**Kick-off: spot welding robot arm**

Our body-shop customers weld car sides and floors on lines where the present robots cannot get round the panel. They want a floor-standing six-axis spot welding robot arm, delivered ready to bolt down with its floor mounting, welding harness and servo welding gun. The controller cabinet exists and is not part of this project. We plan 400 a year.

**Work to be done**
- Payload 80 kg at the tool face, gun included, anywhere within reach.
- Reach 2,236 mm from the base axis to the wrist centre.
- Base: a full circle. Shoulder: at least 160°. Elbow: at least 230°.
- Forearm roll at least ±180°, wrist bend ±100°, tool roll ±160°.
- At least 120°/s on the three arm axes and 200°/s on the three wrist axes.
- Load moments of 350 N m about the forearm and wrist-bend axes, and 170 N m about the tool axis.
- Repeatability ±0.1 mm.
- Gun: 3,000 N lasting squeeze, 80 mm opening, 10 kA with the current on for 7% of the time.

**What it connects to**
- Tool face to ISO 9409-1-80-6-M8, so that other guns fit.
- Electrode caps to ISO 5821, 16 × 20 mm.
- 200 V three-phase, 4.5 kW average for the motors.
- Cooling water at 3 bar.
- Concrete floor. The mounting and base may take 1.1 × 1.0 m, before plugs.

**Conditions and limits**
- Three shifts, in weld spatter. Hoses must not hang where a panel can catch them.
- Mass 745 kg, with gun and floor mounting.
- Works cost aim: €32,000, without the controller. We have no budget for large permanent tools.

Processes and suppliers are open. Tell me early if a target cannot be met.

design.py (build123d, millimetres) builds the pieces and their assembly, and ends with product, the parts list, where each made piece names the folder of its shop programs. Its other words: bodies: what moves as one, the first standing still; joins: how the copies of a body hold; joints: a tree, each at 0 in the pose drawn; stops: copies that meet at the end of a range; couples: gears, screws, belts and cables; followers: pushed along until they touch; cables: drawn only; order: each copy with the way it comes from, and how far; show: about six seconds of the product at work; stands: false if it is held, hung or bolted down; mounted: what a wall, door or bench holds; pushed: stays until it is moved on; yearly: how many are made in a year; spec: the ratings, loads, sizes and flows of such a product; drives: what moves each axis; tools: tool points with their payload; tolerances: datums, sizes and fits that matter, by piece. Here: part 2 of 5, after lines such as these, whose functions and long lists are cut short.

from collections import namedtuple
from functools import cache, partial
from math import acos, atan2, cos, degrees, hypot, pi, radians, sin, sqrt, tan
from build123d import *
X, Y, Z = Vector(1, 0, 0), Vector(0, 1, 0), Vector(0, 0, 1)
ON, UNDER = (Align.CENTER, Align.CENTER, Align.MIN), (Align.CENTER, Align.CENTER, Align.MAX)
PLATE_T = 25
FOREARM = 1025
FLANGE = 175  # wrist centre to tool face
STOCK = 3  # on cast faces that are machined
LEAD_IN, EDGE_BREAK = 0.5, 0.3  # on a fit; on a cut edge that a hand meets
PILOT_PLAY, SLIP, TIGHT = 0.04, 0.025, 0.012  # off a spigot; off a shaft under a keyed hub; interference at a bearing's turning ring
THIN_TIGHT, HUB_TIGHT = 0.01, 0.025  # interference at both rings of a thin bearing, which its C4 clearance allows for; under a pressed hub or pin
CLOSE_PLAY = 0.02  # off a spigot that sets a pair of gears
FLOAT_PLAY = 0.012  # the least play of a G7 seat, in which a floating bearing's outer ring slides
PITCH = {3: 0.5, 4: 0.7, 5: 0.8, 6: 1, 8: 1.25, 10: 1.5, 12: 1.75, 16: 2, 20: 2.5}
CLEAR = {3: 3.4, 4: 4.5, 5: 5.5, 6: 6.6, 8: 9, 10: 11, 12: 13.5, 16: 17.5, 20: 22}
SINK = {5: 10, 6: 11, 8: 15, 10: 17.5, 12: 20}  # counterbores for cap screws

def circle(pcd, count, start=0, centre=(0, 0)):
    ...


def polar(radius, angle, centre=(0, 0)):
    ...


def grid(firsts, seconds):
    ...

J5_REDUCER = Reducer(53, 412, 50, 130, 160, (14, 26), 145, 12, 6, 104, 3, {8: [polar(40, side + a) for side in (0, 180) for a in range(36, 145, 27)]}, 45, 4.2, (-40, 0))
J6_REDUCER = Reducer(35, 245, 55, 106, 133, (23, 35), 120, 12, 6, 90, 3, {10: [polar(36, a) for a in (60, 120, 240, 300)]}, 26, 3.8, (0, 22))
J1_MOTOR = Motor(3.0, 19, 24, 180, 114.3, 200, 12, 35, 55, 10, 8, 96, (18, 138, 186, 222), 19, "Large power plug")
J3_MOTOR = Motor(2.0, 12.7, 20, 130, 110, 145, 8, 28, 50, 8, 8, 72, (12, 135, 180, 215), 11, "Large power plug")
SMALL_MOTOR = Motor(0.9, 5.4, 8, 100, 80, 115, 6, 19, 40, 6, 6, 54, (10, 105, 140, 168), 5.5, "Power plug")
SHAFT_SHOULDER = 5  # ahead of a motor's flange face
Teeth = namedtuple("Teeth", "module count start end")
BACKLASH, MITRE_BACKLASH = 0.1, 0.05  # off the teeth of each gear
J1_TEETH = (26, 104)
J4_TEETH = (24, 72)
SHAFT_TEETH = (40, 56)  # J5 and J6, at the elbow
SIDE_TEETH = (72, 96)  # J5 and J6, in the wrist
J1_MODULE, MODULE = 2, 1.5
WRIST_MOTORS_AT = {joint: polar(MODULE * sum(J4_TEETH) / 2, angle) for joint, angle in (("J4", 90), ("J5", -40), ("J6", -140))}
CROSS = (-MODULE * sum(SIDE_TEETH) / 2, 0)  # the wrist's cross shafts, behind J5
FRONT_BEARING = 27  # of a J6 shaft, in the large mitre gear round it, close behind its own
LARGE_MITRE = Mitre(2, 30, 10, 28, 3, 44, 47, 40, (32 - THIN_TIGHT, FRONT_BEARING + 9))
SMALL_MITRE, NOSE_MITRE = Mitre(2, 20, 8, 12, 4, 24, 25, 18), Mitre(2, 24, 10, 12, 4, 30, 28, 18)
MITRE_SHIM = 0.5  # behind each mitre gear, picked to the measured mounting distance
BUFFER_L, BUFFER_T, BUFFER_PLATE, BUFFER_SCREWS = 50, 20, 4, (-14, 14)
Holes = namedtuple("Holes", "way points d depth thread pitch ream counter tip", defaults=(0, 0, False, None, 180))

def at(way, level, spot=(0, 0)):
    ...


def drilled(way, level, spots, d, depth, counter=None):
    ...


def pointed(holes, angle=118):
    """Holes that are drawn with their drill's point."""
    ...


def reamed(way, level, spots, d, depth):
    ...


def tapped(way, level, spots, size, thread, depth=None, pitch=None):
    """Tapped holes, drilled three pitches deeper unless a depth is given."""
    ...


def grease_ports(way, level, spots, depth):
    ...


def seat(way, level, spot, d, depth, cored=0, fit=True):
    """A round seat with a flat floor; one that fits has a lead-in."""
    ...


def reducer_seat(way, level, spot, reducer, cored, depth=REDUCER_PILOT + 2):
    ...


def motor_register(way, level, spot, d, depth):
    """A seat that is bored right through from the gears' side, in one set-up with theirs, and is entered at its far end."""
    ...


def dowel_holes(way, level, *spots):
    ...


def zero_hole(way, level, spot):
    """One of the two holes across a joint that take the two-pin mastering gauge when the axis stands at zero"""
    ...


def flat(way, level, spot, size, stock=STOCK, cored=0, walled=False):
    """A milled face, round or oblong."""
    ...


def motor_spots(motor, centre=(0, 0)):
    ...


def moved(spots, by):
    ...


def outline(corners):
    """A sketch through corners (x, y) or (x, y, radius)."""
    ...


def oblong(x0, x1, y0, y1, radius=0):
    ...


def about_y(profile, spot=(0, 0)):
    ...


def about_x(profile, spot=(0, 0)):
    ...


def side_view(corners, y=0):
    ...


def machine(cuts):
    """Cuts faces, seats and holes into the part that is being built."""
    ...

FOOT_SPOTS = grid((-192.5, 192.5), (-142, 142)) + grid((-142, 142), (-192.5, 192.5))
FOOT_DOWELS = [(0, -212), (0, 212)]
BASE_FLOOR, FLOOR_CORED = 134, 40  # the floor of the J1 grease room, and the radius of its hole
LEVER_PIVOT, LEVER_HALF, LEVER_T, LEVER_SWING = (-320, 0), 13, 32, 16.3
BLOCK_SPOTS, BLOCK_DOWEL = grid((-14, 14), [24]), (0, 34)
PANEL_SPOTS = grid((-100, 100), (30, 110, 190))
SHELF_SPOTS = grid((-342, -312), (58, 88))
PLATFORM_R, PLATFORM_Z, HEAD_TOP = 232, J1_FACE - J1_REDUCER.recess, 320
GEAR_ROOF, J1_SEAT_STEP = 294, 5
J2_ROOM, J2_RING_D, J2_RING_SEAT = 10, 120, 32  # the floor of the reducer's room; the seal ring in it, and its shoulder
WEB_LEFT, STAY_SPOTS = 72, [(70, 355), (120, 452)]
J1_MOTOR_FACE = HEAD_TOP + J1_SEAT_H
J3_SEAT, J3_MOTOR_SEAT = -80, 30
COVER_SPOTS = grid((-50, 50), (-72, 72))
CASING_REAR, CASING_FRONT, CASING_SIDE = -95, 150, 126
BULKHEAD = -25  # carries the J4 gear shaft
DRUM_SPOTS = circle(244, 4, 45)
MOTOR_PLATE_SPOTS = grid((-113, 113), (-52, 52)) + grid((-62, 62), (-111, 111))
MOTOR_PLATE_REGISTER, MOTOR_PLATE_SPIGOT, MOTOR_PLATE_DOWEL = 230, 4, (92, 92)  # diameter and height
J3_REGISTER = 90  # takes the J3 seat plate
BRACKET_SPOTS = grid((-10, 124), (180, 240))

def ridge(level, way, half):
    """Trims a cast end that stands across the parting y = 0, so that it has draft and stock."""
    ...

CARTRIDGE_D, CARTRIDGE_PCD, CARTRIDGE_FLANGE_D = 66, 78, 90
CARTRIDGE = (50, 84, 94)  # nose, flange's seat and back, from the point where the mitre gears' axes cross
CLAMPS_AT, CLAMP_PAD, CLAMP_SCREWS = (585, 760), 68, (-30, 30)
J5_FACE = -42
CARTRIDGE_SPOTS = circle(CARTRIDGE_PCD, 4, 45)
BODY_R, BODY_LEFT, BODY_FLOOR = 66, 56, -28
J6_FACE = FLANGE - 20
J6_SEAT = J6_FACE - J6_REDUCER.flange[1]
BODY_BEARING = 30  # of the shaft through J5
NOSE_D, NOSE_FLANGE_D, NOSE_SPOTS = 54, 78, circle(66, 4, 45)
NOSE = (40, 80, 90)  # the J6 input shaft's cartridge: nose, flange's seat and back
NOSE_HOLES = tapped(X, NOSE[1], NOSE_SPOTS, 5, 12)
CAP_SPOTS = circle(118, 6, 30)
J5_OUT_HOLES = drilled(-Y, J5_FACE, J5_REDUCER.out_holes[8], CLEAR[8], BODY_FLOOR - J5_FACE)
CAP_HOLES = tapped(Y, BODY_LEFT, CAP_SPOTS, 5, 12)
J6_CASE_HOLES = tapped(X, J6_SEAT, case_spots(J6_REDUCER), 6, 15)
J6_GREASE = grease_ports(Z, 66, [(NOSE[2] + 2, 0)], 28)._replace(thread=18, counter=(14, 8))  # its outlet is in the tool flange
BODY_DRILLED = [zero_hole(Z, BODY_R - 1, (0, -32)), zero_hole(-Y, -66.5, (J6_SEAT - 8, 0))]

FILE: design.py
BODY_CUTS = [
    flat(Y, BODY_LEFT, (0, 0), 134, cored=100, walled=True), seat(Y, BODY_LEFT, (0, 0), 108, 5, 100), flat(Y, BODY_FLOOR, (0, 0), 96, 6, walled=True),
    seat(Y, BODY_FLOOR, (0, 0), 32, BODY_FLOOR + BODY_BEARING + 9), CAP_HOLES,
    flat(-Y, J5_FACE - J5_REDUCER.recess, (0, 0), 176, 19, walled=True), seat(-Y, J5_FACE - J5_REDUCER.recess, (0, 0), J5_REDUCER.out_d, J5_REDUCER.recess),
    drilled(-Y, J5_FACE, [(0, 0)], 25, -J5_FACE - BODY_BEARING - 9), J5_OUT_HOLES, dowel_holes(-Y, J5_FACE, J5_REDUCER.dowel), J6_GREASE,
    flat(X, J6_SEAT, (0, 0), 146, 6), reducer_seat(X, J6_SEAT, (0, 0), J6_REDUCER, 70, 21), seat(X, J6_SEAT - 21, (0, 0), NOSE_FLANGE_D + 2, J6_SEAT - 21 - NOSE[1], 46, fit=False),
    seat(X, NOSE[1], (0, 0), NOSE_D, NOSE[1] - NOSE[0] + 2, 46), NOSE_HOLES, J6_CASE_HOLES]


@cache
def body_casting():
    with BuildPart() as casting:
        add(about_y([(0, -48), (BODY_R - 2, -48), (BODY_R, 0), (BODY_R - 2, BODY_LEFT + STOCK), (0, BODY_LEFT + STOCK)]))
        add(about_x([(0, 20), (44, 20), (55, 66, 60), (66.5, 104, 20), (66.5, J6_SEAT + 2), (0, J6_SEAT + 6)]))
    return casting.part


@cache
def body_core():
    """The mitre gears' room and the way to the J6 reducer"""
    with BuildPart() as core:
        add(about_y([(0, BODY_FLOOR + STOCK), (49, BODY_FLOOR + STOCK, 3), (51.5, BODY_LEFT + STOCK), (49, 90), (0, 90)]))
        add(about_x([(0, 30), (23.5, 30), (23.5, NOSE[1] + STOCK), (36, NOSE[1] + STOCK, 3), (36, J6_SEAT - 18), (49, J6_SEAT - 18, 3), (49, 160), (0, 163)]))
    return core.part


def make_wrist_body():
    with BuildPart() as body:
        add(body_casting())
        add(body_core(), mode=Mode.SUBTRACT)
        machine(BODY_CUTS + BODY_DRILLED)
    return body.part


# ---------------------------------------------------------------- Conduit spool, between the tool flange and the gun
FLANGE_D, FLANGE_BORE, FLANGE_PCD = 100, 50, 80  # ISO 9409-1-80-6-M8
FLANGE_SPOTS, FLANGE_DOWEL = circle(FLANGE_PCD, 6, 30), (FLANGE_PCD / 2, 0)
SPOOL_R, SPOOL_HUB_R, SPOOL_FLOOR, GUN_TOP = 111, 61, 13, 300
SPOOL_SPOTS, SPOOL_DOWELS = grid((-36, 36), (-82, 82)), grid([0], (-85, 85))
GUN_BOLTS = drilled(-X, FLANGE, SPOOL_SPOTS, CLEAR[12], GUN_TOP - FLANGE, counter=(22, GUN_TOP - FLANGE - 16))  # the driver reaches them through the upper rim
SPOOL_BOLTS = drilled(-X, FLANGE, FLANGE_SPOTS, CLEAR[8], SPOOL_FLOOR)
SPOOL_CUTS = [
    flat(X, GUN_TOP, (0, 0), 232, 7, cored=98), flat(X, FLANGE + SPOOL_FLOOR, (0, 0), 96, 5, cored=44, walled=True), reamed(X, GUN_TOP, SPOOL_DOWELS, 8, 10),
    flat(-X, FLANGE - 4, (0, 0), 136, 6, walled=True), seat(-X, FLANGE - 4, (0, 0), FLANGE_D, 4, 44), SPOOL_BOLTS, GUN_BOLTS, reamed(-X, FLANGE, [FLANGE_DOWEL], 8, SPOOL_FLOOR)]


@cache
def spool_casting():
    with BuildPart() as casting:
        add(about_x([(0, FLANGE - 12), (61, FLANGE - 12), (64, FLANGE - 1, 2), (SPOOL_R, FLANGE + 7, 2), (SPOOL_R, FLANGE + 19, 2), (SPOOL_HUB_R, FLANGE + 28, 14),
                     (SPOOL_HUB_R, GUN_TOP - 25, 8), (SPOOL_R, GUN_TOP - 16, 5), (SPOOL_R, GUN_TOP + 9), (0, GUN_TOP + 9)]))
        add([ridge(FLANGE - 4, -1, 66), ridge(GUN_TOP, 1, 113)], mode=Mode.SUBTRACT)
    return casting.part


@cache
def spool_core():
    return about_x([(0, FLANGE - 46), (22, FLANGE - 44), (22, FLANGE + SPOOL_FLOOR + STOCK), (50, FLANGE + SPOOL_FLOOR + STOCK, 3), (50, GUN_TOP + 50), (0, GUN_TOP + 53)])


def make_conduit_spool():
    with BuildPart() as spool:
        add(spool_casting())
        add(spool_core(), mode=Mode.SUBTRACT)
        machine(SPOOL_CUTS)
    return spool.part


# ---------------------------------------------------------------- Turned pieces: runs of (diameter, from, to) along z
# cones (outside) and sockets (inside) narrow a run: (from, to, diameter there). reliefs: grooves in a bore, into which a blind keyway's slotting tool runs out.
# mouths: the radii to which a bore's two ends are rounded.
Turned = namedtuple("Turned", "outside inside grooves keyseats keyway teeth cuts centred cones sockets reliefs mouths", defaults=((), (), (), None, None, (), False, (), (), (), ()))
Key = namedtuple("Key", "d width start length")
KEYS = {3: (3, 1.8, 1.4), 4: (4, 2.5, 1.8), 5: (5, 3, 2.3), 6: (6, 3.5, 2.8), 8: (7, 4, 3.3), 10: (8, 5, 3.3)}  # DIN 6885: height, depth in the shaft and in the hub; hollow shafts take the size that their wall leaves room for
CIRCLIPS = {12: (11.5, 1, 16), 15: (14.3, 1, 19), 20: (19, 1.2, 23.5), 32: (30.3, 1.5, 38), 35: (33, 1.5, 41), 45: (42.5, 1.75, 52), 50: (47, 2, 58), 65: (62, 2.5, 74)}  # DIN 471: groove, thickness, outside
CLIP_PLAY, CENTRE_HOLE = 0.1, 2.5
END_SHIM, END_SHIMS = 1, {12: 18, 15: 19, 20: 26, 32: 42, 35: 42}  # picked from 0.3 to 1.7, to leave each wrist shaft 0.02 to 0.07 of end play; the outside for each bore


def steps(start, *runs):
    """Runs from pairs of (diameter, end)."""
    return [(d, z0, z1) for (d, z1), z0 in zip(runs, [start, *(z for _, z in runs)])]


def clip_groove(d, face, way=1):
    """The groove of a circlip that lies against a face."""
    groove, t, _ = CIRCLIPS[d]
    return (groove, *sorted((face, face + way * (t + CLIP_PLAY))))


def shimmed_groove(d, face):
    """The groove of a circlip behind an end shim, which holds it against the far flank."""
    return clip_groove(d, face + END_SHIM - CLIP_PLAY)


def tip_d(teeth):
    return teeth.module * (teeth.count + 2)


def bores(turned):
    """The inside runs, gathered into those that hang together."""
    groups = []
    for run in turned.inside:
        if groups and groups[-1][-1][2] == run[1]:
            groups[-1].append(run)
        else:
            groups.append([run])
    return groups


def contour(runs, side=1, ends=(True, True)):
    """The line (radius, z) along runs, with a lead-in on each corner that stands out. side: 1 outside, -1 in a bore."""
    line = []
    for k, (d, z0, z1) in enumerate(runs):
        for other, z, way, is_open in ((k - 1, z0, 1, ends[0]), (k + 1, z1, -1, ends[1])):
            rise = side * (d - runs[other][0]) / 2 if 0 <= other < len(runs) else is_open
            corner = [(d / 2 - side * LEAD_IN, z), (d / 2, z + way * LEAD_IN)] if rise >= 1 else [(d / 2, z)]
            line += corner[::way]
    return line


def coned(line, runs, cones):
    """A contour with its cones."""
    for start, end, small in cones:
        low, high = sorted((start, end))
        r = next(d for d, z0, z1 in runs if z0 <= low and high <= z1) / 2
        lost = [k for k, (radius, z) in enumerate(line) if low <= z <= high and abs(radius - r) < LEAD_IN + 0.01]
        line = [*line[:lost[0]], *sorted([(r, start), (small / 2, end)], key=lambda p: p[1]), *line[lost[-1] + 1:]]
    return line


def outer_contour(turned):
    return coned(contour(turned.outside), turned.outside, turned.cones)


def bore_contour(turned, runs):
    return coned(contour(runs, -1, (runs[0][1] == turned.outside[0][1], runs[-1][2] == turned.outside[-1][2])), runs, turned.sockets)


def gap_flank(module, count, backlash=BACKLASH):
    """Root, foot, middle and tip of an involute flank, as (radius, angle from the middle of the gap)."""
    pitch, pressure = module * count / 2, radians(20)
    base, root, tip = pitch * cos(pressure), pitch - 1.25 * module, pitch + 1.1 * module

    def angle(radius):
        roll = acos(min(1, base / radius))
        return degrees((pi / 2 + backlash / module) / count + tan(roll) - roll - tan(pressure) + pressure)

    foot = max(base, root + 0.2 * module)
    return [(root, angle(foot) - degrees(0.12 * module / root)), *[(r, angle(r)) for r in (foot, (foot + tip) / 2, tip)]]


def gap_wire(left, right, crown):
    """A tooth gap from the four points of each flank."""
    edges = [Edge.make_line(left[0], right[0])]
    for flank in (left, right):
        edges += [Edge.make_line(flank[0], flank[1]), Edge.make_three_point_arc(*flank[1:]), Edge.make_line(flank[3], crown)]
    return Wire.combine(edges)[0]


def key_body(key, height):
    """A round-ended key on the floor of its seat, on the +x side of the shaft."""
    floor = Plane((key.d / 2 - KEYS[key.width][1], 0, key.start + key.length / 2), x_dir=Z, z_dir=X)
    with BuildSketch(mode=Mode.PRIVATE) as slot:
        SlotOverall(key.length, key.width)
    return Solid.extrude(floor * slot.face(), X * height)


def keyway_body(key):
    return Solid.make_box(key.d / 2 + KEYS[key.width][2], key.width, key.length, Plane((0, -key.width / 2, key.start)))


def on_axis(line):
    return [(0, line[0][1]), *line, (0, line[-1][1])]


def turn(turned):
    with BuildPart() as part:
        revolve(Plane.XZ * outline(on_axis(outer_contour(turned))), Axis.Z)
        for runs in bores(turned):
            revolve(Plane.XZ * outline(on_axis(bore_contour(turned, runs))), Axis.Z, mode=Mode.SUBTRACT)
        for d, z0, z1 in turned.grooves:
            revolve(Plane.XZ * outline(oblong(d / 2, d / 2 + 4, z0, z1)), Axis.Z, mode=Mode.SUBTRACT)
        for d, z0, z1 in turned.reliefs:
            revolve(Plane.XZ * outline(oblong(0, d / 2, z0, z1)), Axis.Z, mode=Mode.SUBTRACT)
        for radius, end, way in zip(turned.mouths, (1, 2), (1, -1)):
            r, z = turned.inside[0][0] / 2, turned.inside[0][end]
            revolve(Plane.XZ * outline([(0, z - way), (2 * r, z - way), (2 * r, z), (r, z, radius), (r, z + way * r), (0, z + way * r)]), Axis.Z, mode=Mode.SUBTRACT)
        if turned.teeth:
            module, count, start, end = turned.teeth
            flank = gap_flank(module, count)
            left, right = ([(*polar(r, side * a), start) for r, a in flank] for side in (1, -1))
            gap = Solid.extrude(Face(gap_wire(left, right, (flank[3][0] + module, 0, start))), Z * (end - start))
            add([Rot(0, 0, (k + 0.5) * 360 / count) * gap for k in range(count)], mode=Mode.SUBTRACT)
        for key in turned.keyseats:
            add(key_body(key, 6), mode=Mode.SUBTRACT)
        if turned.keyway:
            add(keyway_body(turned.keyway), mode=Mode.SUBTRACT)
        if turned.centred:
            with Locations((0, 0, turned.outside[-1][2])):
                Cone(0, CENTRE_HOLE * tan(radians(30)), CENTRE_HOLE, align=UNDER, mode=Mode.SUBTRACT)
        machine(turned.cuts)
    return part.part


def spur_gear(teeth, bore, key, hub=None, holes=None):
    """A gear with a keyed bore; hub: (diameter, its free end); holes: (spots, diameter) of those that lighten it."""
    rim = (tip_d(teeth), teeth.start, teeth.end)
    runs = [rim] if not hub else [(hub[0], hub[1], teeth.start), rim] if hub[1] < teeth.start else [rim, (hub[0], teeth.end, hub[1])]
    z0, z1 = runs[0][1], runs[-1][2]
    cuts = [drilled(Z, teeth.end, *holes, teeth.end - teeth.start)] if holes else []
    return Turned(runs, [(bore, z0, z1)], keyway=Key(bore, key, z0, z1 - z0), teeth=teeth, cuts=cuts)


# J1, at their heights above the mounting face
J1_PINION, J1_WHEEL = Teeth(J1_MODULE, J1_TEETH[0], 265, 289), Teeth(J1_MODULE, J1_TEETH[1], 266, 288)
J1_SLEEVE_TOP, J1_BEARING, J1_SHAFT_ROOT = 259, HEAD_TOP - 5, J1_MOTOR_FACE - SHAFT_SHOULDER
CENTRE_SPOTS = circle(112, 6)
CENTRE_BOLTS = drilled(Z, J1_WHEEL.end, CENTRE_SPOTS, CLEAR[6], J1_WHEEL.end - J1_SLEEVE_TOP, counter=(SINK[6], 9))
J1_CENTRE_GEAR = Turned(steps(J1_SLEEVE_TOP - 4, (90 - PILOT_PLAY, J1_SLEEVE_TOP), (130, J1_WHEEL.start), (tip_d(J1_WHEEL), J1_WHEEL.end), (98, GEAR_ROOF), (90 + TIGHT, GEAR_ROOF + 13)),
                        steps(J1_SLEEVE_TOP - 4, (79, GEAR_ROOF + 13)), teeth=J1_WHEEL, cuts=[CENTRE_BOLTS, drilled(Z, J1_WHEEL.end, circle(166, 8), 24, 22)])
J1_INPUT_GEAR = Turned(steps(J1_PINION.start, (tip_d(J1_PINION), J1_PINION.end), (46, 305), (58, J1_BEARING), (50 + TIGHT, J1_SHAFT_ROOT)),
                       steps(J1_PINION.start, (SINK[8], 273), (CLEAR[8], 340), (J1_MOTOR.shaft, J1_SHAFT_ROOT)), [clip_groove(50, J1_BEARING + 27)],
                       keyway=Key(J1_MOTOR.shaft, J1_MOTOR.key, J1_SHAFT_ROOT - 50, 50), teeth=J1_PINION,
                       cones=[(J1_SHAFT_ROOT - 5, J1_SHAFT_ROOT, 46.5)], reliefs=[(43, J1_SHAFT_ROOT - 53, J1_SHAFT_ROOT - 49)])
TUBE_MOUTH = BASE_FLOOR - 20
TUBE_TOP, LINER_SEAT = HEAD_TOP + 6, HEAD_TOP - 14
J1_CABLE_TUBE = Turned(steps(TUBE_MOUTH, (75, HEAD_TOP - 11), (76.08, HEAD_TOP), (88, TUBE_TOP)), steps(TUBE_MOUTH, (66, LINER_SEAT - 2), (68, TUBE_TOP)), cones=[(TUBE_MOUTH + 7, TUBE_MOUTH, 70.5)])
LINER_ENDS = (TUBE_MOUTH - 6, TUBE_TOP + 8)
J1_TUBE_LINER = Turned(steps(LINER_ENDS[0], (65.5, LINER_SEAT), (68.09, TUBE_TOP), (78, LINER_ENDS[1])), steps(LINER_ENDS[0], (60, LINER_ENDS[1])), mouths=(2, 6))

# J2 and J3, along y
J2_SEAL_RING = Turned(steps(J2_ROOM + 2, (J2_RING_D + 0.08, J2_RING_SEAT)), steps(J2_ROOM + 2, (62, J2_RING_SEAT - 12), (72, J2_RING_SEAT)))
J3_MOTOR_FACE = J3_MOTOR_SEAT + 28
J3_SEAT_PLATE = Turned(steps(J3_MOTOR_SEAT - 8, (J3_REGISTER + 0.06, J3_MOTOR_SEAT), (168, J3_MOTOR_FACE)),
                       steps(J3_MOTOR_SEAT - 8, (52, 36), (60, J3_MOTOR_FACE - 4), (J3_MOTOR.pilot, J3_MOTOR_FACE)),
                       cuts=[drilled(Z, J3_MOTOR_FACE, motor_spots(J3_MOTOR), CLEAR[8], 28)])

# The gear train in the elbow casing and the drive shafts, along the forearm
MOTOR_FACE = CASING_REAR - 29
PINION_HUB = (30, MOTOR_FACE + SHAFT_SHOULDER)
APEX = FOREARM + CROSS[0]
J4_WHEEL = Teeth(MODULE, J4_TEETH[1], -53, -38)
J4_PINION = spur_gear(Teeth(MODULE, J4_TEETH[0], -54, -37), SMALL_MOTOR.shaft, SMALL_MOTOR.key, PINION_HUB)
J5_PINION = spur_gear(Teeth(MODULE, SHAFT_TEETH[0], -71, -57), SMALL_MOTOR.shaft, SMALL_MOTOR.key, PINION_HUB)
J6_PINION = spur_gear(Teeth(MODULE, SHAFT_TEETH[0], -93, -77), SMALL_MOTOR.shaft, SMALL_MOTOR.key, PINION_HUB)
J5_SHAFT_WHEEL = spur_gear(Teeth(MODULE, SHAFT_TEETH[1], -70, -58), 45, 5, (55, J4_WHEEL.start))
J6_SHAFT_WHEEL = spur_gear(Teeth(MODULE, SHAFT_TEETH[1], -92, -80), 20, 5)
J6_SHAFT_COLLAR = Turned(steps(CASING_REAR, (24, -92)), steps(CASING_REAR, (17.6, -92)))
J4_GEAR_SHAFT = Turned(steps(J4_WHEEL.start, (tip_d(J4_WHEEL), J4_WHEEL.end), (74, BULKHEAD), (65 + TIGHT, -1), (60 - PILOT_PLAY, 142)),
                       steps(J4_WHEEL.start, (68 - TIGHT, J4_WHEEL.end), (60, -32), (48, 142)), [clip_groove(65, BULKHEAD + 17)], [Key(60, 5, 118, 20)], teeth=J4_WHEEL)
STEADY_AT = APEX - 146
J5_DRIVE_TUBE = Turned(steps(-75, (45 - SLIP, J4_WHEEL.start), (45, APEX - 98)), steps(-75, (35, -68), (33, STEADY_AT), (35, APEX - 98)),
                       [clip_groove(45, J4_WHEEL.end), clip_groove(45, -70, -1)], [Key(45, 5, -68, 14)], Key(35, 5, APEX - 126, 28),
                       cones=[(APEX - 103, APEX - 98, 41.5)], reliefs=[(40.2, APEX - 129, APEX - 125)])
J6_DRIVE_SHAFT = Turned(steps(CASING_REAR - 10, (17 + TIGHT, CASING_REAR), (17.5, -92), (20 + HUB_TIGHT, J6_SHAFT_WHEEL.teeth.end), (25, APEX - 129)), steps(APEX - 167, (15, APEX - 129)),
                        keyseats=[Key(20, 5, -91, 10)], keyway=Key(15, 5, APEX - 161, 32), cones=[(APEX - 133, APEX - 129, 22.5)], reliefs=[(20.4, APEX - 164, APEX - 160)])
STEADY_RING = Turned(steps(STEADY_AT, (35.09, STEADY_AT + 10)), steps(STEADY_AT, (25.5, STEADY_AT + 10)))  # it holds the J6 shaft's socket in line until the wrist's shaft has entered, and then runs clear

# The wrist's shafts and gears, from the point where the mitre gears' axes cross
CROSS_END, INPUT_END = 115, 125
J5_SIDE, J5_SIDE_BORE, J5_SIDE_HUB = (97, 109), 32, (45, CARTRIDGE[2] + END_SHIM)
J6_SIDE, J6_SIDE_BORE = (CROSS_END + END_SHIM, 128), 12
J6_INPUT_SEAT = (95, 117)  # under the reducer's input gear


def cartridge_sleeve(levels, d, flange_d, spots, bearing_d, land_d, width):
    nose, flange, back = levels
    return Turned(steps(nose, (d - CLOSE_PLAY, flange), (flange_d, back)), steps(nose, (bearing_d, nose + width), (land_d, back - width), (bearing_d, back)),
                  cuts=[drilled(Z, back, spots, CLEAR[5], back - flange, counter=(9.5, 5.5))])


BEARING_CARTRIDGE = cartridge_sleeve(CARTRIDGE, CARTRIDGE_D, CARTRIDGE_FLANGE_D - PILOT_PLAY, CARTRIDGE_SPOTS, 55, 49, 10)
NOSE_CARTRIDGE = cartridge_sleeve(NOSE, NOSE_D, NOSE_FLANGE_D, NOSE_SPOTS, 42, 37, 12)


def hollow_shaft(runs, groove, key):
    shoulder, end = LARGE_MITRE.back + MITRE_SHIM, runs[-1][1]
    return Turned(steps(FRONT_BEARING + 10, (LARGE_MITRE.bore + 0.05, shoulder), (41, CARTRIDGE[0]), *runs), steps(FRONT_BEARING + 10, (21, end - 5), (24 - THIN_TIGHT, end)),
                  [groove], [Key(LARGE_MITRE.bore, LARGE_MITRE.key, shoulder - 9.5, 8), key])


def inner_shaft(mitre, runs, groove, key):
    shoulder = mitre.back + MITRE_SHIM
    return Turned(steps(shoulder - 11, (mitre.bore + 0.03, shoulder), *runs), grooves=[groove], keyseats=[Key(mitre.bore, mitre.key, shoulder - 9.5, 8), key], centred=True)


def side_shaft(mitre, bearing):
    """Its side gear is pressed up to a shoulder, so that the press never loads a bearing. That seat carries the torque; the key clocks it."""
    return inner_shaft(mitre, [(19, bearing), (15 + THIN_TIGHT, J6_SIDE[0]), (J6_SIDE_BORE + HUB_TIGHT, J6_SIDE[1] + 4)], shimmed_groove(J6_SIDE_BORE, J6_SIDE[1]), Key(J6_SIDE_BORE, 4, J6_SIDE[0] + 1, 10))


J5_CROSS_SHAFT = hollow_shaft([(35 + TIGHT, J5_SIDE_HUB[1]), (J5_SIDE_BORE + HUB_TIGHT, CROSS_END)], shimmed_groove(J5_SIDE_BORE, J5_SIDE[1]), Key(J5_SIDE_BORE, 5, J5_SIDE_HUB[1] + 1, 12))
J5_WRIST_SHAFT = hollow_shaft([(35 + TIGHT, CARTRIDGE[2] + END_SHIM), (35 - SLIP, INPUT_END)], shimmed_groove(35, CARTRIDGE[2]), Key(35, 5, 100, 20))
J6_CROSS_SHAFT, J6_THROUGH_SHAFT = side_shaft(SMALL_MITRE, FRONT_BEARING), side_shaft(NOSE_MITRE, BODY_BEARING)
J6_WRIST_SHAFT = inner_shaft(SMALL_MITRE, [(19, FRONT_BEARING), (15 + THIN_TIGHT, INPUT_END + END_SHIM), (15 - SLIP, 160)], shimmed_groove(15, INPUT_END), Key(15, 5, 131, 25))  # its key enters 5 before that of J5
J6_INPUT_SHAFT = inner_shaft(NOSE_MITRE, [(25, NOSE[0]), (20 + TIGHT, J6_INPUT_SEAT[0]), (15 + HUB_TIGHT, J6_INPUT_SEAT[1])], shimmed_groove(20, NOSE[2]), Key(15, 5, J6_INPUT_SEAT[0] + 5, 12))
DRIVER_HOLES, WHEEL_HOLES = (circle(CARTRIDGE_PCD, 8), 15), (circle(94, 6, 30), 25)  # the cartridge's screws go in through the pinions
J5_SIDE_PINION = spur_gear(Teeth(MODULE, SIDE_TEETH[0], *J5_SIDE), J5_SIDE_BORE, 5, J5_SIDE_HUB, DRIVER_HOLES)
J5_SIDE_WHEEL = spur_gear(Teeth(MODULE, SIDE_TEETH[1], *J5_SIDE), J5_SIDE_BORE, 5, J5_SIDE_HUB, WHEEL_HOLES)
J6_SIDE_PINION = spur_gear(Teeth(MODULE, SIDE_TEETH[0], *J6_SIDE), J6_SIDE_BORE, 4, holes=DRIVER_HOLES)
J6_SIDE_WHEEL = spur_gear(Teeth(MODULE, SIDE_TEETH[1], *J6_SIDE), J6_SIDE_BORE, 4, holes=WHEEL_HOLES)

# Wrist cap, along y
GUIDE_Y, GUIDE_SPOTS = 69, [(-4, -30), (-4, 30), (34, 0)]
GUIDE_HOLES = tapped(Z, GUIDE_Y, GUIDE_SPOTS, 6, 11)
CAP_GREASE = grease_ports(Z, GUIDE_Y, grid([-32], (-22, 22)), GUIDE_Y - BODY_LEFT + 4)
WRIST_CAP = Turned(steps(BODY_LEFT - 4, (108 - PILOT_PLAY, BODY_LEFT), (128, BODY_LEFT + 6), (96, GUIDE_Y)), cuts=[drilled(Z, BODY_LEFT + 6, CAP_SPOTS, CLEAR[5], 6), GUIDE_HOLES, CAP_GREASE])

# Tool flange to ISO 9409-1-80-6-M8: pilot 100 h6, bore 50 H7, dowel holes 8 H7 and 6 H7
FLANGE_BOLTS = drilled(Z, FLANGE, J6_REDUCER.out_holes[10], CLEAR[10], FLANGE - J6_FACE, counter=(SINK[10], 10.5))
FLANGE_GREASE, FLANGE_ZERO = grease_ports(Z, FLANGE - 6, [(0, 0)], FLANGE - 6 - J6_FACE), zero_hole(-X, -FLANGE_D / 2, (0, J6_FACE + 5))
TOOL_FLANGE = Turned(steps(J6_FACE - J6_REDUCER.recess, (FLANGE_D - 0.02, FLANGE)), [(J6_REDUCER.out_d, J6_FACE - J6_REDUCER.recess, J6_FACE), (FLANGE_BORE, FLANGE - 6, FLANGE)],
                     cuts=[FLANGE_BOLTS, tapped(Z, FLANGE, FLANGE_SPOTS, 8, 14, FLANGE - J6_FACE), reamed(Z, FLANGE, [FLANGE_DOWEL], 8, 14), reamed(Z, FLANGE, [(-FLANGE_PCD / 2, 0)], 6, 10),
                           FLANGE_GREASE, dowel_holes(-Z, J6_FACE, J6_REDUCER.dowel), FLANGE_ZERO])

# Rings of the harness drum, along the forearm
DRUM_R, DRUM_T, DRUM_FROM, DRUM_TO = 131, 1.5, 183, 552
DRUM_ROWS, DRUM_ANGLES = (DRUM_FROM + 9, DRUM_TO - 9), (-60, 0, 60)


def drum_holes(z, wall):
    ways = [Vector(*polar(1, a + half)) for half in (0, 180) for a in DRUM_ANGLES]
    return [Holes(way, [way * DRUM_R + Z * z], 5, wall + 0.1, min(11, wall + 0.1), PITCH[5]) for way in ways]


DRUM_BOLTS = drilled(Z, 200, DRUM_SPOTS, CLEAR[6], 200 - CASING_FRONT, counter=(SINK[6], 22))
LOOP_R, LOOP_RUNS, LOOP_TURN, LOOP_EXIT = 96, (286, 480), 210, 90  # the carrier's circle, its rear and front run, the angle of its U, and its bend out of the drum
ANCHOR_R, ANCHOR_HALF, ANCHOR_SCREWS = 124, 12, (159, 175)  # the floor of the notch in which the carrier's bracket lies
ANCHOR_NOTCH = oblong(-ANCHOR_HALF - 11, ANCHOR_HALF + 11, ANCHOR_R, ANCHOR_R + 30, 10)
ANCHOR_HOLES = tapped(Y, ANCHOR_R, grid([0], ANCHOR_SCREWS), 6, 11.1, 11.1)
DRUM_REAR_RING = Turned(steps(CASING_FRONT, (2 * DRUM_R, 200)), steps(CASING_FRONT, (226, 200)), cuts=[DRUM_BOLTS, *drum_holes(DRUM_ROWS[0], 18), ANCHOR_HOLES])
DRUM_FRONT_RING = Turned(steps(DRUM_TO - 18, (2 * DRUM_R, DRUM_TO)), steps(DRUM_TO - 18, (244, DRUM_TO)), cuts=drum_holes(DRUM_ROWS[1], 9))

# The gun's rods and electrodes, from the wrist centre
ELECTRODE = (0, 110)
MOVING_TIP, FIXED_TIP, CAP_L, SHANK_L, SHANK_SEAT = 935, 1021, 20, 46, 16
CYLINDER, YOKE, MOVING_ARM, ROD_SEAT = (585, 772), (779, 797), (800, 820), 3
HOLDER_END, BALL_NUT = MOVING_TIP - CAP_L - SHANK_L + SHANK_SEAT, (601, 636)
WATER_PORTS, TUBE_SEAT = (39, 23), 29  # behind a shank's mouth: inlet and return, and between them the seat of the tube that takes the water to the cap
CHROME = 0.02
ROD_UNDER = 0.05 + 2 * CHROME  # running play, and room for the hard chrome
PUSH_ROD = Turned(steps(BALL_NUT[1], (35 - ROD_UNDER, YOKE[0] + ROD_SEAT)),
                  cuts=[pointed(drilled(-Z, BALL_NUT[1], [(0, 0)], 18, 121), 140), tapped(-Z, BALL_NUT[1], [(0, 0)], 26, 15, pitch=1.5), tapped(Z, YOKE[0] + ROD_SEAT, [(0, 0)], 8, 12)])
GUIDE_ROD = Turned(steps(644, (12 - ROD_UNDER, YOKE[0] + ROD_SEAT)), cuts=[tapped(Z, YOKE[0] + ROD_SEAT, [(0, 0)], 6, 12)])
# The electrodes sit on 1:10 tapers, the shanks to ISO 5183 and the caps to ISO 5821. Neither bottoms; a key goes into the gap behind the cap, and a spanner on the shank's flats.
TAPER, SHANK_D, CAP_BORE, DRIVEN_IN, KEY_GAP, NOSE_L, SHANK_CLEAR = 0.1, 16, 12, 0.03, 2.5, 8, 2
SHANK_FLATS = (14, 24, 36)  # across, from, to
HOLDER_PILOT = (24, MOVING_ARM[1] - 2)
ELECTRODE_HOLDER = Turned(steps(HOLDER_PILOT[1], (HOLDER_PILOT[0] - PILOT_PLAY, MOVING_ARM[1]), (40, 872), (28, HOLDER_END)), steps(HOLDER_END - TUBE_SEAT, (8, HOLDER_END - SHANK_SEAT), (SHANK_D, HOLDER_END)),
                          sockets=[(HOLDER_END, HOLDER_END - SHANK_SEAT, SHANK_D - TAPER * SHANK_SEAT)], cuts=[
    tapped(-Z, HOLDER_PILOT[1], [(0, 0)], 10, 15, 18.5), pointed(reamed(Z, HOLDER_END - TUBE_SEAT, [(0, 0)], 5, 10)),
    *[pointed(tapped(way, 20 * way.X, [(0, HOLDER_END - depth)], 10, 10, 20, 1)) for way, depth in zip((X, -X), WATER_PORTS)]])
ELECTRODE_SHANK = Turned(steps(SHANK_CLEAR, (SHANK_D + DRIVEN_IN, SHANK_L - KEY_GAP), (CAP_BORE + DRIVEN_IN + TAPER * KEY_GAP, SHANK_L + NOSE_L)), steps(SHANK_CLEAR, (7, SHANK_L + NOSE_L)), cones=[
    (SHANK_SEAT, SHANK_CLEAR, SHANK_D + DRIVEN_IN - TAPER * (SHANK_SEAT - SHANK_CLEAR)), (SHANK_L - KEY_GAP, SHANK_L + NOSE_L, CAP_BORE + DRIVEN_IN - TAPER * NOSE_L)])


def make_j1_centre_gear():
    return turn(J1_CENTRE_GEAR)


def make_j1_input_gear():
    return turn(J1_INPUT_GEAR)


def make_j1_cable_tube():
    return turn(J1_CABLE_TUBE)


def make_j1_tube_liner():
    return turn(J1_TUBE_LINER)


def make_j2_seal_ring():
    return turn(J2_SEAL_RING)


def make_j3_seat_plate():
    return turn(J3_SEAT_PLATE)


def make_j4_pinion():
    return turn(J4_PINION)

def make_j5_pinion():
    return turn(J5_PINION)


def make_j6_pinion():
    return turn(J6_PINION)


def make_j4_gear_shaft():
    return turn(J4_GEAR_SHAFT)


def make_j5_shaft_wheel():
    return turn(J5_SHAFT_WHEEL)


def make_j6_shaft_wheel():
    return turn(J6_SHAFT_WHEEL)


def make_j6_shaft_collar():
    return turn(J6_SHAFT_COLLAR)


def make_j5_drive_tube():
    return turn(J5_DRIVE_TUBE)


def make_j6_drive_shaft():
    return turn(J6_DRIVE_SHAFT)


def make_bearing_cartridge():
    return turn(BEARING_CARTRIDGE)


def make_j5_cross_shaft():
    return turn(J5_CROSS_SHAFT)


def make_j5_wrist_shaft():
    return turn(J5_WRIST_SHAFT)


def make_j6_cross_shaft():
    return turn(J6_CROSS_SHAFT)


def make_j6_through_shaft():
    return turn(J6_THROUGH_SHAFT)


def make_steady_ring():
    return turn(STEADY_RING)


def make_j6_wrist_shaft():
    return turn(J6_WRIST_SHAFT)


def make_j6_input_shaft():
    return turn(J6_INPUT_SHAFT)


def make_j5_side_pinion():
    return turn(J5_SIDE_PINION)


def make_j5_side_wheel():
    return turn(J5_SIDE_WHEEL)


def make_j6_side_pinion():
    return turn(J6_SIDE_PINION)


def make_j6_side_wheel():
    return turn(J6_SIDE_WHEEL)


def make_nose_cartridge():
    return turn(NOSE_CARTRIDGE)


def make_wrist_cap():
    return turn(WRIST_CAP)


def make_tool_flange():
    return turn(TOOL_FLANGE)


def make_drum_rear_ring():
    with BuildPart() as part:
        add(turn(DRUM_REAR_RING))
        extrude(outline(ANCHOR_NOTCH), DRUM_TO, mode=Mode.SUBTRACT)
    return part.part


def make_drum_front_ring():
    return turn(DRUM_FRONT_RING)


def make_push_rod():
    return turn(PUSH_ROD)


def make_guide_rod():
    return turn(GUIDE_ROD)


def make_electrode_holder():
    return turn(ELECTRODE_HOLDER)


def make_electrode_shank():
    flats, start, end = SHANK_FLATS
    with BuildPart() as part:
        add(turn(ELECTRODE_SHANK))
        for side in (1, -1):
            extrude(side_view(oblong(side * flats / 2, side * SHANK_D, start, end)), SHANK_D, both=True, mode=Mode.SUBTRACT)
    return part.part


# ---------------------------------------------------------------- Milled pieces: an outline across "way", between two levels
Milled = namedtuple("Milled", "way levels corners cuts")


def across(way, level):
    """The plane on which a sketch's x and y are the spots' two coordinates."""
    return Plane.YZ.offset(level) if way.X else Plane.XZ.offset(-level) if way.Y else Plane.XY.offset(level)


def mill(milled):
    low, high = milled.levels
    with BuildPart() as part:
        extrude(across(milled.way, low) * outline(milled.corners), high - low, dir=milled.way)
        machine(milled.cuts)
    return part.part


STOP_LEVER = Milled(Z, (0, LEVER_T), [(-20, -20, 19), (20, -20, 20), (45, -LEVER_HALF, 20), (122, -LEVER_HALF, 5), (122, LEVER_HALF, 5), (45, LEVER_HALF, 20), (20, 20, 20), (-20, 20, 19)], [
    reamed(Z, LEVER_T, [(0, 0)], 16, LEVER_T)._replace(counter=(26, LEVER_T - 15))])
BLOCK_BUFFER_HOLES = tapped(-Y, 0, grid(BUFFER_SCREWS, [LEVER_T / 2]), 6, 12)
STOP_BLOCK = Milled(Z, (0, LEVER_T), oblong(-BUFFER_L / 2, BUFFER_L / 2, 0, 44, 2), [
    drilled(Z, LEVER_T, BLOCK_SPOTS, CLEAR[12], LEVER_T), reamed(Z, LEVER_T, [BLOCK_DOWEL], 12, LEVER_T), BLOCK_BUFFER_HOLES])

PRELOAD_SPRING = 4  # fitted height, behind the J6 shaft's bearing: through the thrust bearing it holds both taper bearings seated, hot or cold
PRELOAD_SEAT_D = 35 + FLOAT_PLAY  # that bearing's outer ring slides ahead of the spring
WRIST_MOTOR_HOLES = {joint: tapped(-X, MOTOR_FACE, motor_spots(SMALL_MOTOR, spot), 6, 10, 12.5) for joint, spot in WRIST_MOTORS_AT.items()}
J4_GREASE = grease_ports(-X, MOTOR_FACE, grid((-74, 74), [56]), CASING_REAR - MOTOR_FACE)
MOTOR_PLATE_BOLTS = drilled(-X, MOTOR_FACE, MOTOR_PLATE_SPOTS, CLEAR[8], CASING_REAR - MOTOR_FACE, counter=(14, 13))
SPIGOT_END = CASING_REAR + MOTOR_PLATE_SPIGOT
MOTOR_PLATE = Milled(X, (MOTOR_FACE, SPIGOT_END), oblong(-124, 124, -122, 122, 46), [
    seat(X, SPIGOT_END, (0, 0), MOTOR_PLATE_REGISTER - 24, MOTOR_PLATE_SPIGOT, fit=False), seat(X, CASING_REAR, (0, 0), PRELOAD_SEAT_D, 10 + PRELOAD_SPRING),
    *[motor_register(X, SPIGOT_END, spot, SMALL_MOTOR.pilot, SPIGOT_END - MOTOR_FACE) for spot in WRIST_MOTORS_AT.values()], dowel_holes(X, CASING_REAR, MOTOR_PLATE_DOWEL),
    *WRIST_MOTOR_HOLES.values(), J4_GREASE, MOTOR_PLATE_BOLTS])

CONDUIT_D, CLAMP_H, CLAMP_SQUEEZE = 45, 28, 1
CONDUIT_CLAMP = Milled(X, (-12, 12), [(-38, 0), (38, 0), (38, CLAMP_H, 4), (-38, CLAMP_H, 4)], [
    seat(X, 12, (0, 0), CONDUIT_D - CLAMP_SQUEEZE, 24.5, fit=False), drilled(Z, CLAMP_H, grid([0], CLAMP_SCREWS), CLEAR[6], CLAMP_H, counter=(SINK[6], 7))])

SHOULDER_LEAD_D, ELBOW_LEAD_D, SIGNAL_LEAD_D, TRUNK_D, WELD_D, GUN_LEAD_D, MAIN_HOSE_D, HOSE_D = 20, 22, 12, 24, 16, 14, 14, 10
LOOM = {"elbow feed": (-36, ELBOW_LEAD_D), "J1 feed": (-10, SHOULDER_LEAD_D), "J2 feed": (15, SHOULDER_LEAD_D), "signal": (36, SIGNAL_LEAD_D)}  # the leads through J1: place in the clamps, diameter
JAW_H, JAW_T, JAW_POSTS = 34, 20, grid((-27, 27), [26])
JAW_BOLTS = drilled(Z, JAW_H, grid([0], (-54, 54)), CLEAR[6], JAW_H)
LOOM_CLAMP = Milled(X, (-JAW_T / 2, JAW_T / 2), [(-62, 0), (62, 0), (62, JAW_H, 2), (-62, JAW_H, 2)], [  # one of two jaws
    *[seat(X, JAW_T / 2, (y, 0), d - CLAMP_SQUEEZE, JAW_T)._replace(through=True) for y, d in LOOM.values()], drilled(X, JAW_T / 2, JAW_POSTS, CLEAR[6], JAW_T), JAW_BOLTS])

GUN_HALF, SIDE_T, GUN_EDGES = 55, 12, (-112, 117)  # between the side plates; their thickness; rear and front edge
BRACKET_T, GUN_MOTOR_FACE = 25, 500
BRACKET_SIDE = grid([GUN_TOP + BRACKET_T / 2], (-97, -30, 30, 100))
CYLINDER_SIDE = grid((625, 680), (74, 102))
TRANSFORMER_SIDE = grid((360, 545), (-92, 15))
ARM_SPOTS = grid((733, 804), (-6, 30))
ARM_DOWELS, ARM_DOWEL_D, CYLINDER_DOWELS = grid([768.5], (-10, 34)), 16, grid((603, 702), [88])  # they set the two electrodes in line
GUIDES_AT = grid((-34, 34), [140])
GUN_STAY_SPOTS = grid([GUN_TOP + BRACKET_T / 2], (-20, 20))
GUN_STAY_HOLES = tapped(-Z, GUN_EDGES[0], GUN_STAY_SPOTS, 8, 20)
GUN_BRACKET = Milled(X, (GUN_TOP, GUN_TOP + BRACKET_T), oblong(-GUN_HALF, GUN_HALF, *GUN_EDGES), [
    tapped(X, GUN_TOP + BRACKET_T, SPOOL_SPOTS, 12, BRACKET_T, BRACKET_T), GUN_STAY_HOLES,
    reamed(-X, GUN_TOP, SPOOL_DOWELS, 8, BRACKET_T), *[tapped(way, GUN_HALF * way.Y, BRACKET_SIDE, 8, 16) for way in (Y, -Y)]])
SCREW_BEARING = CYLINDER[0] - 15
COUPLING_PORTS = grease_ports(Z, ELECTRODE[1] + 50, grid((515, 551), [13]), 27)  # a key reaches the coupling's two clamp screws
BEARING_BLOCK = Milled(X, (GUN_MOTOR_FACE, CYLINDER[0]), oblong(-50, 50, ELECTRODE[1] - 50, ELECTRODE[1] + 50, 8), [
    seat(-X, GUN_MOTOR_FACE, ELECTRODE, SMALL_MOTOR.pilot, 4), seat(-X, GUN_MOTOR_FACE + 4, ELECTRODE, 60, 58, fit=False),
    seat(X, CYLINDER[0], ELECTRODE, 42, 15), seat(X, SCREW_BEARING, ELECTRODE, 34, 9, fit=False), COUPLING_PORTS,
    *[drilled(way, level, motor_spots(SMALL_MOTOR, ELECTRODE), CLEAR[6], 43) for way, level in ((-X, GUN_MOTOR_FACE), (X, CYLINDER[0]))]])
ROD_SEATS = [([ELECTRODE], (35, 39, 30), (45, 7)), (GUIDES_AT, (12, 16, 20), (20, 4))]  # spots; the bush's bore, outside and length; the scraper's outside and width
NUT_GREASE = grease_ports(Z, ELECTRODE[1] + 50, [(CYLINDER[0] + 12, 0)], 33)
GUN_CYLINDER = Milled(X, CYLINDER, oblong(-GUN_HALF, GUN_HALF, ELECTRODE[1] - 50, ELECTRODE[1] + 50, 6), [
    drilled(-X, CYLINDER[0], [ELECTRODE], 37, CYLINDER[1] - CYLINDER[0] - 35), seat(-X, CYLINDER[0], ELECTRODE, 42, 4, 37), tapped(-X, CYLINDER[0], motor_spots(SMALL_MOTOR, ELECTRODE), 6, 17),
    *[cut for spots, (_, d, length), (outside, width) in ROD_SEATS for spot in spots for cut in (seat(X, CYLINDER[1], spot, outside, width), seat(X, CYLINDER[1] - width, spot, d, length))],
    drilled(X, CYLINDER[1], GUIDES_AT, 13, 142), NUT_GREASE, *[dowel_holes(way, GUN_HALF * way.Y, *CYLINDER_DOWELS) for way in (Y, -Y)],
    *[tapped(way, GUN_HALF * way.Y, CYLINDER_SIDE, 8, 16) for way in (Y, -Y)]])
YOKE_SPOTS = moved(grid([0], (-32, 32)), ELECTRODE)
ROD_BOLTS = {size: drilled(X, YOKE[1], spots, CLEAR[size], YOKE[1] - YOKE[0] - ROD_SEAT, counter=(SINK[size], size + 1)) for size, spots in ((8, [ELECTRODE]), (6, GUIDES_AT))}
ROD_YOKE = Milled(X, YOKE, [(-45, 154, 10), (-45, 124, 10), (-14, 66, 10), (14, 66, 10), (45, 124, 10), (45, 154, 10)], [
    seat(-X, YOKE[0], ELECTRODE, 35, ROD_SEAT), *[seat(-X, YOKE[0], spot, 12, ROD_SEAT) for spot in GUIDES_AT], *ROD_BOLTS.values(), tapped(X, YOKE[1], YOKE_SPOTS, 8, 18, 18)])
YOKE_INSULATOR = Milled(X, (YOKE[1], MOVING_ARM[0]), [(-24, 154, 10), (-24, 85, 10), (-14, 66, 10), (14, 66, 10), (24, 85, 10), (24, 154, 10)], [
    drilled(X, MOVING_ARM[0], YOKE_SPOTS, CLEAR[8], MOVING_ARM[0] - YOKE[1])])
SHUNT_SCREWS = (-24, 24)
SHUNT_HOLES = tapped(-Y, -47, moved(grid([0], SHUNT_SCREWS), (sum(MOVING_ARM) / 2, 120)), 8, 18)
HOLDER_BOLT = drilled(-X, MOVING_ARM[0], [ELECTRODE], CLEAR[10], 20, counter=(SINK[10], 11))
MOVING_ARM_PLATE = Milled(X, MOVING_ARM, [(-47, 154, 3), (-47, 86, 3), (-14, 66, 10), (14, 66, 10), (24, 85, 10), (24, 154, 10)], [
    HOLDER_BOLT, drilled(-X, MOVING_ARM[0], YOKE_SPOTS, 11, 20), seat(X, MOVING_ARM[1], ELECTRODE, HOLDER_PILOT[0], 2.5), SHUNT_HOLES])
ARM_HALF, ARM_BACK = 20, -122
FIXED_SEAT = FIXED_TIP + CAP_L + SHANK_L - SHANK_SEAT
HOLDER_SPOTS, BUS_SPOTS = grid([0], (2, 58)), grid((594, 614, 725, 755), [0])
HOLDER_T, HOLDER_HEEL, HOLDER_DOWELS = 50, -12, grid([0], (17, 43))
HOLDER_BOLTS = drilled(X, FIXED_SEAT + HOLDER_T, HOLDER_SPOTS, CLEAR[10], HOLDER_T)
FIXED_PORTS = [pointed(tapped(way, ARM_HALF * way.Y, [(FIXED_SEAT + depth, ELECTRODE[1])], 10, 10, 20, 1)) for way, depth in zip((-Y, Y), WATER_PORTS)]
FIXED_DRILLED = [pointed(reamed(-X, FIXED_SEAT + TUBE_SEAT, [ELECTRODE], 5, 10)), *FIXED_PORTS]
FIXED_SOCKET = seat(-X, FIXED_SEAT, ELECTRODE, SHANK_D - TAPER * SHANK_SEAT, SHANK_SEAT, fit=False)  # the taper widens it
FIXED_HOLDER = Milled(X, (FIXED_SEAT, FIXED_SEAT + HOLDER_T), [(-ARM_HALF, HOLDER_HEEL), (ARM_HALF, HOLDER_HEEL), (ARM_HALF, 128, 10), (-ARM_HALF, 128, 10)], [
    FIXED_SOCKET, pointed(drilled(-X, FIXED_SEAT + SHANK_SEAT, [ELECTRODE], 8, TUBE_SEAT - SHANK_SEAT), 140), HOLDER_BOLTS, dowel_holes(-X, FIXED_SEAT, *HOLDER_DOWELS)])
FIXED_ARM = Milled(Y, (-ARM_HALF, ARM_HALF), [
    (705, ARM_BACK, 5), (705, 50, 10), (828, 50, 20), (880, -6, 50), (1005, -6, 50), (1038, 36, 30), (1038, 72, 6), (FIXED_SEAT, 72), (FIXED_SEAT, HOLDER_HEEL - 12, 11),
    (1135, HOLDER_HEEL - 12, 12), (1135, -84, 50), (1035, ARM_BACK, 150)], [
    drilled(Y, ARM_HALF, ARM_SPOTS, CLEAR[12], 2 * ARM_HALF), tapped(X, FIXED_SEAT, HOLDER_SPOTS, 10, 21), tapped(-Z, ARM_BACK, BUS_SPOTS[2:], 8, 18),
    reamed(Y, ARM_HALF, ARM_DOWELS, ARM_DOWEL_D, 2 * ARM_HALF), dowel_holes(X, FIXED_SEAT, *HOLDER_DOWELS)])
INSULATOR_T, SPACER_OUTLINE = 3, oblong(712, 825, -26, 50, 10)
SPACER_T = GUN_HALF - ARM_HALF - INSULATOR_T
ARM_INSULATOR = Milled(Y, (0, INSULATOR_T), SPACER_OUTLINE, [drilled(Y, INSULATOR_T, spots, d, INSULATOR_T) for spots, d in ((ARM_SPOTS, CLEAR[12]), (ARM_DOWELS, ARM_DOWEL_D + 0.5))])
ARM_SPACER = Milled(Y, (0, SPACER_T), SPACER_OUTLINE, [drilled(Y, SPACER_T, ARM_SPOTS, CLEAR[12], SPACER_T), reamed(Y, SPACER_T, ARM_DOWELS, ARM_DOWEL_D, SPACER_T)])
BUS_BAR = Milled(Z, (ARM_BACK - 12, ARM_BACK), oblong(583, 770, -ARM_HALF, ARM_HALF), [drilled(Z, ARM_BACK, BUS_SPOTS, CLEAR[8], 12)])


def make_motor_plate():
    r = (MOTOR_PLATE_REGISTER - CLOSE_PLAY) / 2
    with BuildPart() as part:
        add(mill(MOTOR_PLATE))
        add(about_x([(r, CASING_REAR), (2 * r, CASING_REAR), (2 * r, SPIGOT_END), (r - LEAD_IN, SPIGOT_END), (r, SPIGOT_END - LEAD_IN)]), mode=Mode.SUBTRACT)
    return part.part


def make_conduit_clamp():
    return mill(CONDUIT_CLAMP)


def make_loom_clamp():
    return mill(LOOM_CLAMP)


def make_gun_bracket():
    return mill(GUN_BRACKET)


def make_bearing_block():
    return mill(BEARING_BLOCK)


def make_gun_cylinder():
    return mill(GUN_CYLINDER)


def make_rod_yoke():
    return mill(ROD_YOKE)


def make_yoke_insulator():
    return mill(YOKE_INSULATOR)


def make_moving_arm():
    return mill(MOVING_ARM_PLATE)


def make_fixed_holder():
    with BuildPart() as part:
        add(mill(FIXED_HOLDER))
        with Locations(at(X, FIXED_SEAT, ELECTRODE)):
            Cone(SHANK_D / 2, FIXED_SOCKET.d / 2, SHANK_SEAT, align=ON, mode=Mode.SUBTRACT)
        machine(FIXED_DRILLED)
    return part.part


def make_fixed_arm():
    return mill(FIXED_ARM)


def make_arm_insulator():
    return mill(ARM_INSULATOR)


def make_arm_spacer():
    return mill(ARM_SPACER)


def make_stop_lever():
    return mill(STOP_LEVER)


def make_stop_block():
    return mill(STOP_BLOCK)


def make_bus_bar():
    return mill(BUS_BAR)


# ---------------------------------------------------------------- Laser-cut pieces, lying on z = 0: round holes (diameter, spots), windows, and holes that are drilled after
Sheet = namedtuple("Sheet", "t corners rounds windows cuts", defaults=((), (), ()))


def blank(sheet):
    with BuildSketch(mode=Mode.PRIVATE) as sketch:
        add(outline(sheet.corners))
        for d, spots in sheet.rounds:
            with Locations(*spots):
                Circle(d / 2, mode=Mode.SUBTRACT)
        for window in sheet.windows:
            add(outline(window), mode=Mode.SUBTRACT)
    return sketch.sketch


def plate(sheet):
    with BuildPart() as part:
        extrude(blank(sheet), sheet.t, dir=Z)
        machine(sheet.cuts)
    return part.part


ANCHORS_AT = grid((-350, 65, 480), (-375, 375))
FLOOR_HOLES = drilled(Z, PLATE_T, ANCHORS_AT, CLEAR[20], PLATE_T)
FLOOR_EYES = tapped(Z, PLATE_T, grid((-350, 480), (-290, 290)), 20, PLATE_T, PLATE_T)  # for eyebolts that lift the bare plate
FLOOR_PLATE = Sheet(PLATE_T, oblong(-405, 535, -420, 420, 15), cuts=[FLOOR_HOLES, FLOOR_EYES, tapped(Z, PLATE_T, FOOT_SPOTS, 20, PLATE_T, PLATE_T), reamed(Z, PLATE_T, FOOT_DOWELS, 12, 15)])
SHELF_T, HARNESS_OUTLET, OUTLET_TURN, OUTLET_SPOTS = 8, (-283, 172), -30, grid((-31.5, 31.5), (-30, 30))
OUTLET = Pos(*HARNESS_OUTLET, SHELF_T) * Rot(0, 0, OUTLET_TURN)
OUTLET_HOLES = tapped(Z, SHELF_T, [tuple((OUTLET * Pos(*spot)).position)[:2] for spot in OUTLET_SPOTS], 5, SHELF_T, SHELF_T)
HARNESS_SHELF = Sheet(SHELF_T, [(-356, 44, 8), (-298, 44, 8), (-298, 114, 12), (-228, 120, 20), (-228, 227, 20), (-338, 227, 20), (-356, 120, 20)],  # the welding harness starts outside the base
                      [(CLEAR[8], SHELF_SPOTS), (CONDUIT_D + 5, [HARNESS_OUTLET])], cuts=[OUTLET_HOLES])

# The robot's own connectors open into the base. Those of the welding harness have closed backs, and stand in the open on a wing of the plate, with the water unions beyond them
Connector = namedtuple("Connector", "spot size closed inserts")
CONNECTOR_L = {10: 93, 24: 140}  # flanges of the size B bulkhead housings
LOOM_LEVEL = 75
CONNECTORS = {
    "Elbow power connector": Connector((-64, LOOM_LEVEL), 24, False, "six clip-in modules: 4 poles 70 A, 9 poles 40 A, 12 poles 10 A, and earth"),
    "Shoulder power connector": Connector((0, LOOM_LEVEL), 24, False, "six clip-in modules, three for each lead: 4 poles 70 A and 6 poles 16 A, and earth"),
    "Encoder connector": Connector((64, LOOM_LEVEL), 10, False, "three clip-in modules of 17 signal pins"),
    "Welding connector": Connector((152, 54), 10, True, "2 poles and earth 600 V 150 A"),
    "Gun connector": Connector((152, 155), 10, True, "three modules: 3 poles 40 A, 6 poles 16 A, 12 signal pins, and earth")}
PANEL_T, UNIONS_AT, DOOR_AT, DOOR_SPOTS = 4, grid([214], (35, 75)), (0, 173), grid((-69, 69), [0])
EARTH_HOLES = tapped(Z, PANEL_T, [(-32, 112), (32, 112), (192, 116), (192, 150), (214, 180)], 6, PANEL_T, PANEL_T)  # one for each lead, on spots that are masked from paint
BOARD, BOARD_T, BOARD_AT, BOARD_SPOTS, CELLS_AT = (60, 32), 1.6, (-30, 0), grid((-26, 26), (-12, 12)), (32, 0)
BOARD_SOCKETS = {"cell A": 20, "cell B": 10, "encoders": -20}
CELL_SPOTS = grid((-12, 12), [0])
CONNECTOR_SPOTS = {size: grid((-16, 16), (5 - length / 2, length / 2 - 5)) for size, length in CONNECTOR_L.items()}
CONNECTOR_WINDOWS = [oblong(x - 17.5, x + 17.5, y + 14 - CONNECTOR_L[size] / 2, y - 14 + CONNECTOR_L[size] / 2, 3) for (x, y), size, *_ in CONNECTORS.values()]
CONNECTOR_HOLES = tapped(Z, PANEL_T, [s for spot, size, *_ in CONNECTORS.values() for s in moved(CONNECTOR_SPOTS[size], spot)], 4, PANEL_T, PANEL_T)
DOOR_HOLES = tapped(Z, PANEL_T, moved(DOOR_SPOTS, DOOR_AT), 4, PANEL_T, PANEL_T)
PANEL_POSTS = tapped(Z, PANEL_T, [(y, LOOM_LEVEL - z) for y, z in JAW_POSTS], 6, PANEL_T, PANEL_T)
CONNECTOR_PLATE = Sheet(PANEL_T, oblong(-110, 236, 3, 208, 8), [(CLEAR[6], PANEL_SPOTS), (20.5, UNIONS_AT)],
                        [*CONNECTOR_WINDOWS, oblong(-63, 63, DOOR_AT[1] - 21, DOOR_AT[1] + 21, 2)], [CONNECTOR_HOLES, DOOR_HOLES, EARTH_HOLES, PANEL_POSTS])
BATTERY_DOOR = Sheet(PANEL_T, oblong(-77, 77, -26, 26, 5), [(CLEAR[4], DOOR_SPOTS)], cuts=[tapped(Z, PANEL_T, moved(BOARD_SPOTS, BOARD_AT) + moved(CELL_SPOTS, CELLS_AT), 3, PANEL_T, PANEL_T)])

COVER_T, COVER_CLAMP, COVER_TRUNK, TRUNK_SCREWS, TRUNK_H = 8, (-21, 36), (32, -30), (-16.5, 16.5), 18
ARM_COVER = Sheet(COVER_T, oblong(-63, 63, -85, 85, 13), [(CLEAR[6], COVER_SPOTS)],
                  cuts=[tapped(Z, COVER_T, moved(grid(CLAMP_SCREWS, [0]), COVER_CLAMP) + moved(grid(TRUNK_SCREWS, [0]), COVER_TRUNK), 6, COVER_T, COVER_T)])
STAY_T, STAY_EYE, SOCKET_SPOTS = 8, (46, 598), circle(68, 4, 45)
SOCKET_HOLES = tapped(Z, STAY_T, moved(SOCKET_SPOTS, STAY_EYE), 5, STAY_T, STAY_T)
HEAD_LOOM_AT = (6, 416)  # the clamp above J1
STAY_POSTS = tapped(Z, STAY_T, moved([(x, -z) for x, z in JAW_POSTS], HEAD_LOOM_AT), 6, STAY_T, STAY_T)
HARNESS_STAY = Sheet(STAY_T, [(56, 340, 10), (84, 340, 10), (84, 438, 14), (134, 438, 10), (134, 466, 10), (90, 490, 20), (90, 642, 40), (2, 642, 40), (2, 566, 30), (48, 520, 30),
                              (52, 398, 6), (-30, 398, 6), (-30, 378, 6), (56, 374, 10)],
                     [(CLEAR[8], STAY_SPOTS), (CONDUIT_D + 5, [STAY_EYE])], cuts=[SOCKET_HOLES, STAY_POSTS])  # parts the harness's J1 loop from its J2 loop
ELBOW_BOX_AT, ELBOW_BOX_LUGS = (45, 215), [(88, 39), (-88, -39)]
ELBOW_BOX_HOLES = tapped(Z, 6, moved([spot[::-1] for spot in ELBOW_BOX_LUGS], ELBOW_BOX_AT), 6, 6, 6)
ELBOW_CLAMP_AT = (-62, 350)
HARNESS_BRACKET = Sheet(6, [(-105, 150, 20), (-60, 108, 20), (146, 108, 12), (146, 322, 12), (-19, 322, 12), (-19, 364, 8), (-105, 364, 8)], [(CLEAR[6], BRACKET_SPOTS)], [oblong(-85, -35, 165, 295, 12)],
                        [ELBOW_BOX_HOLES, tapped(Z, 6, moved(grid(CLAMP_SCREWS, [0]), ELBOW_CLAMP_AT), 6, 6, 6)])
SEAM_R, SEAM_EDGE, SEAM_AT, EYE_AT = 141, 148, (195, 222, 380, 540), (204, 168)
DRUM_STRIP = Sheet(2, oblong(DRUM_FROM, DRUM_TO, -8, 8, 3), [(6, grid(DRUM_ROWS, [0]))])  # along each shell's crown, from ring to ring
CARRIER_BRACKET = Sheet(5, oblong(CASING_FRONT + 1, LOOP_RUNS[0] + 38, -ANCHOR_HALF, ANCHOR_HALF, 3), [(CLEAR[6], grid(ANCHOR_SCREWS, [0]))],  # holds the carrier's fixed end
                        cuts=[tapped(Z, 5, [(LOOP_RUNS[0] + x, 0) for x in CLAMP_SCREWS], 6, 5, 5)])
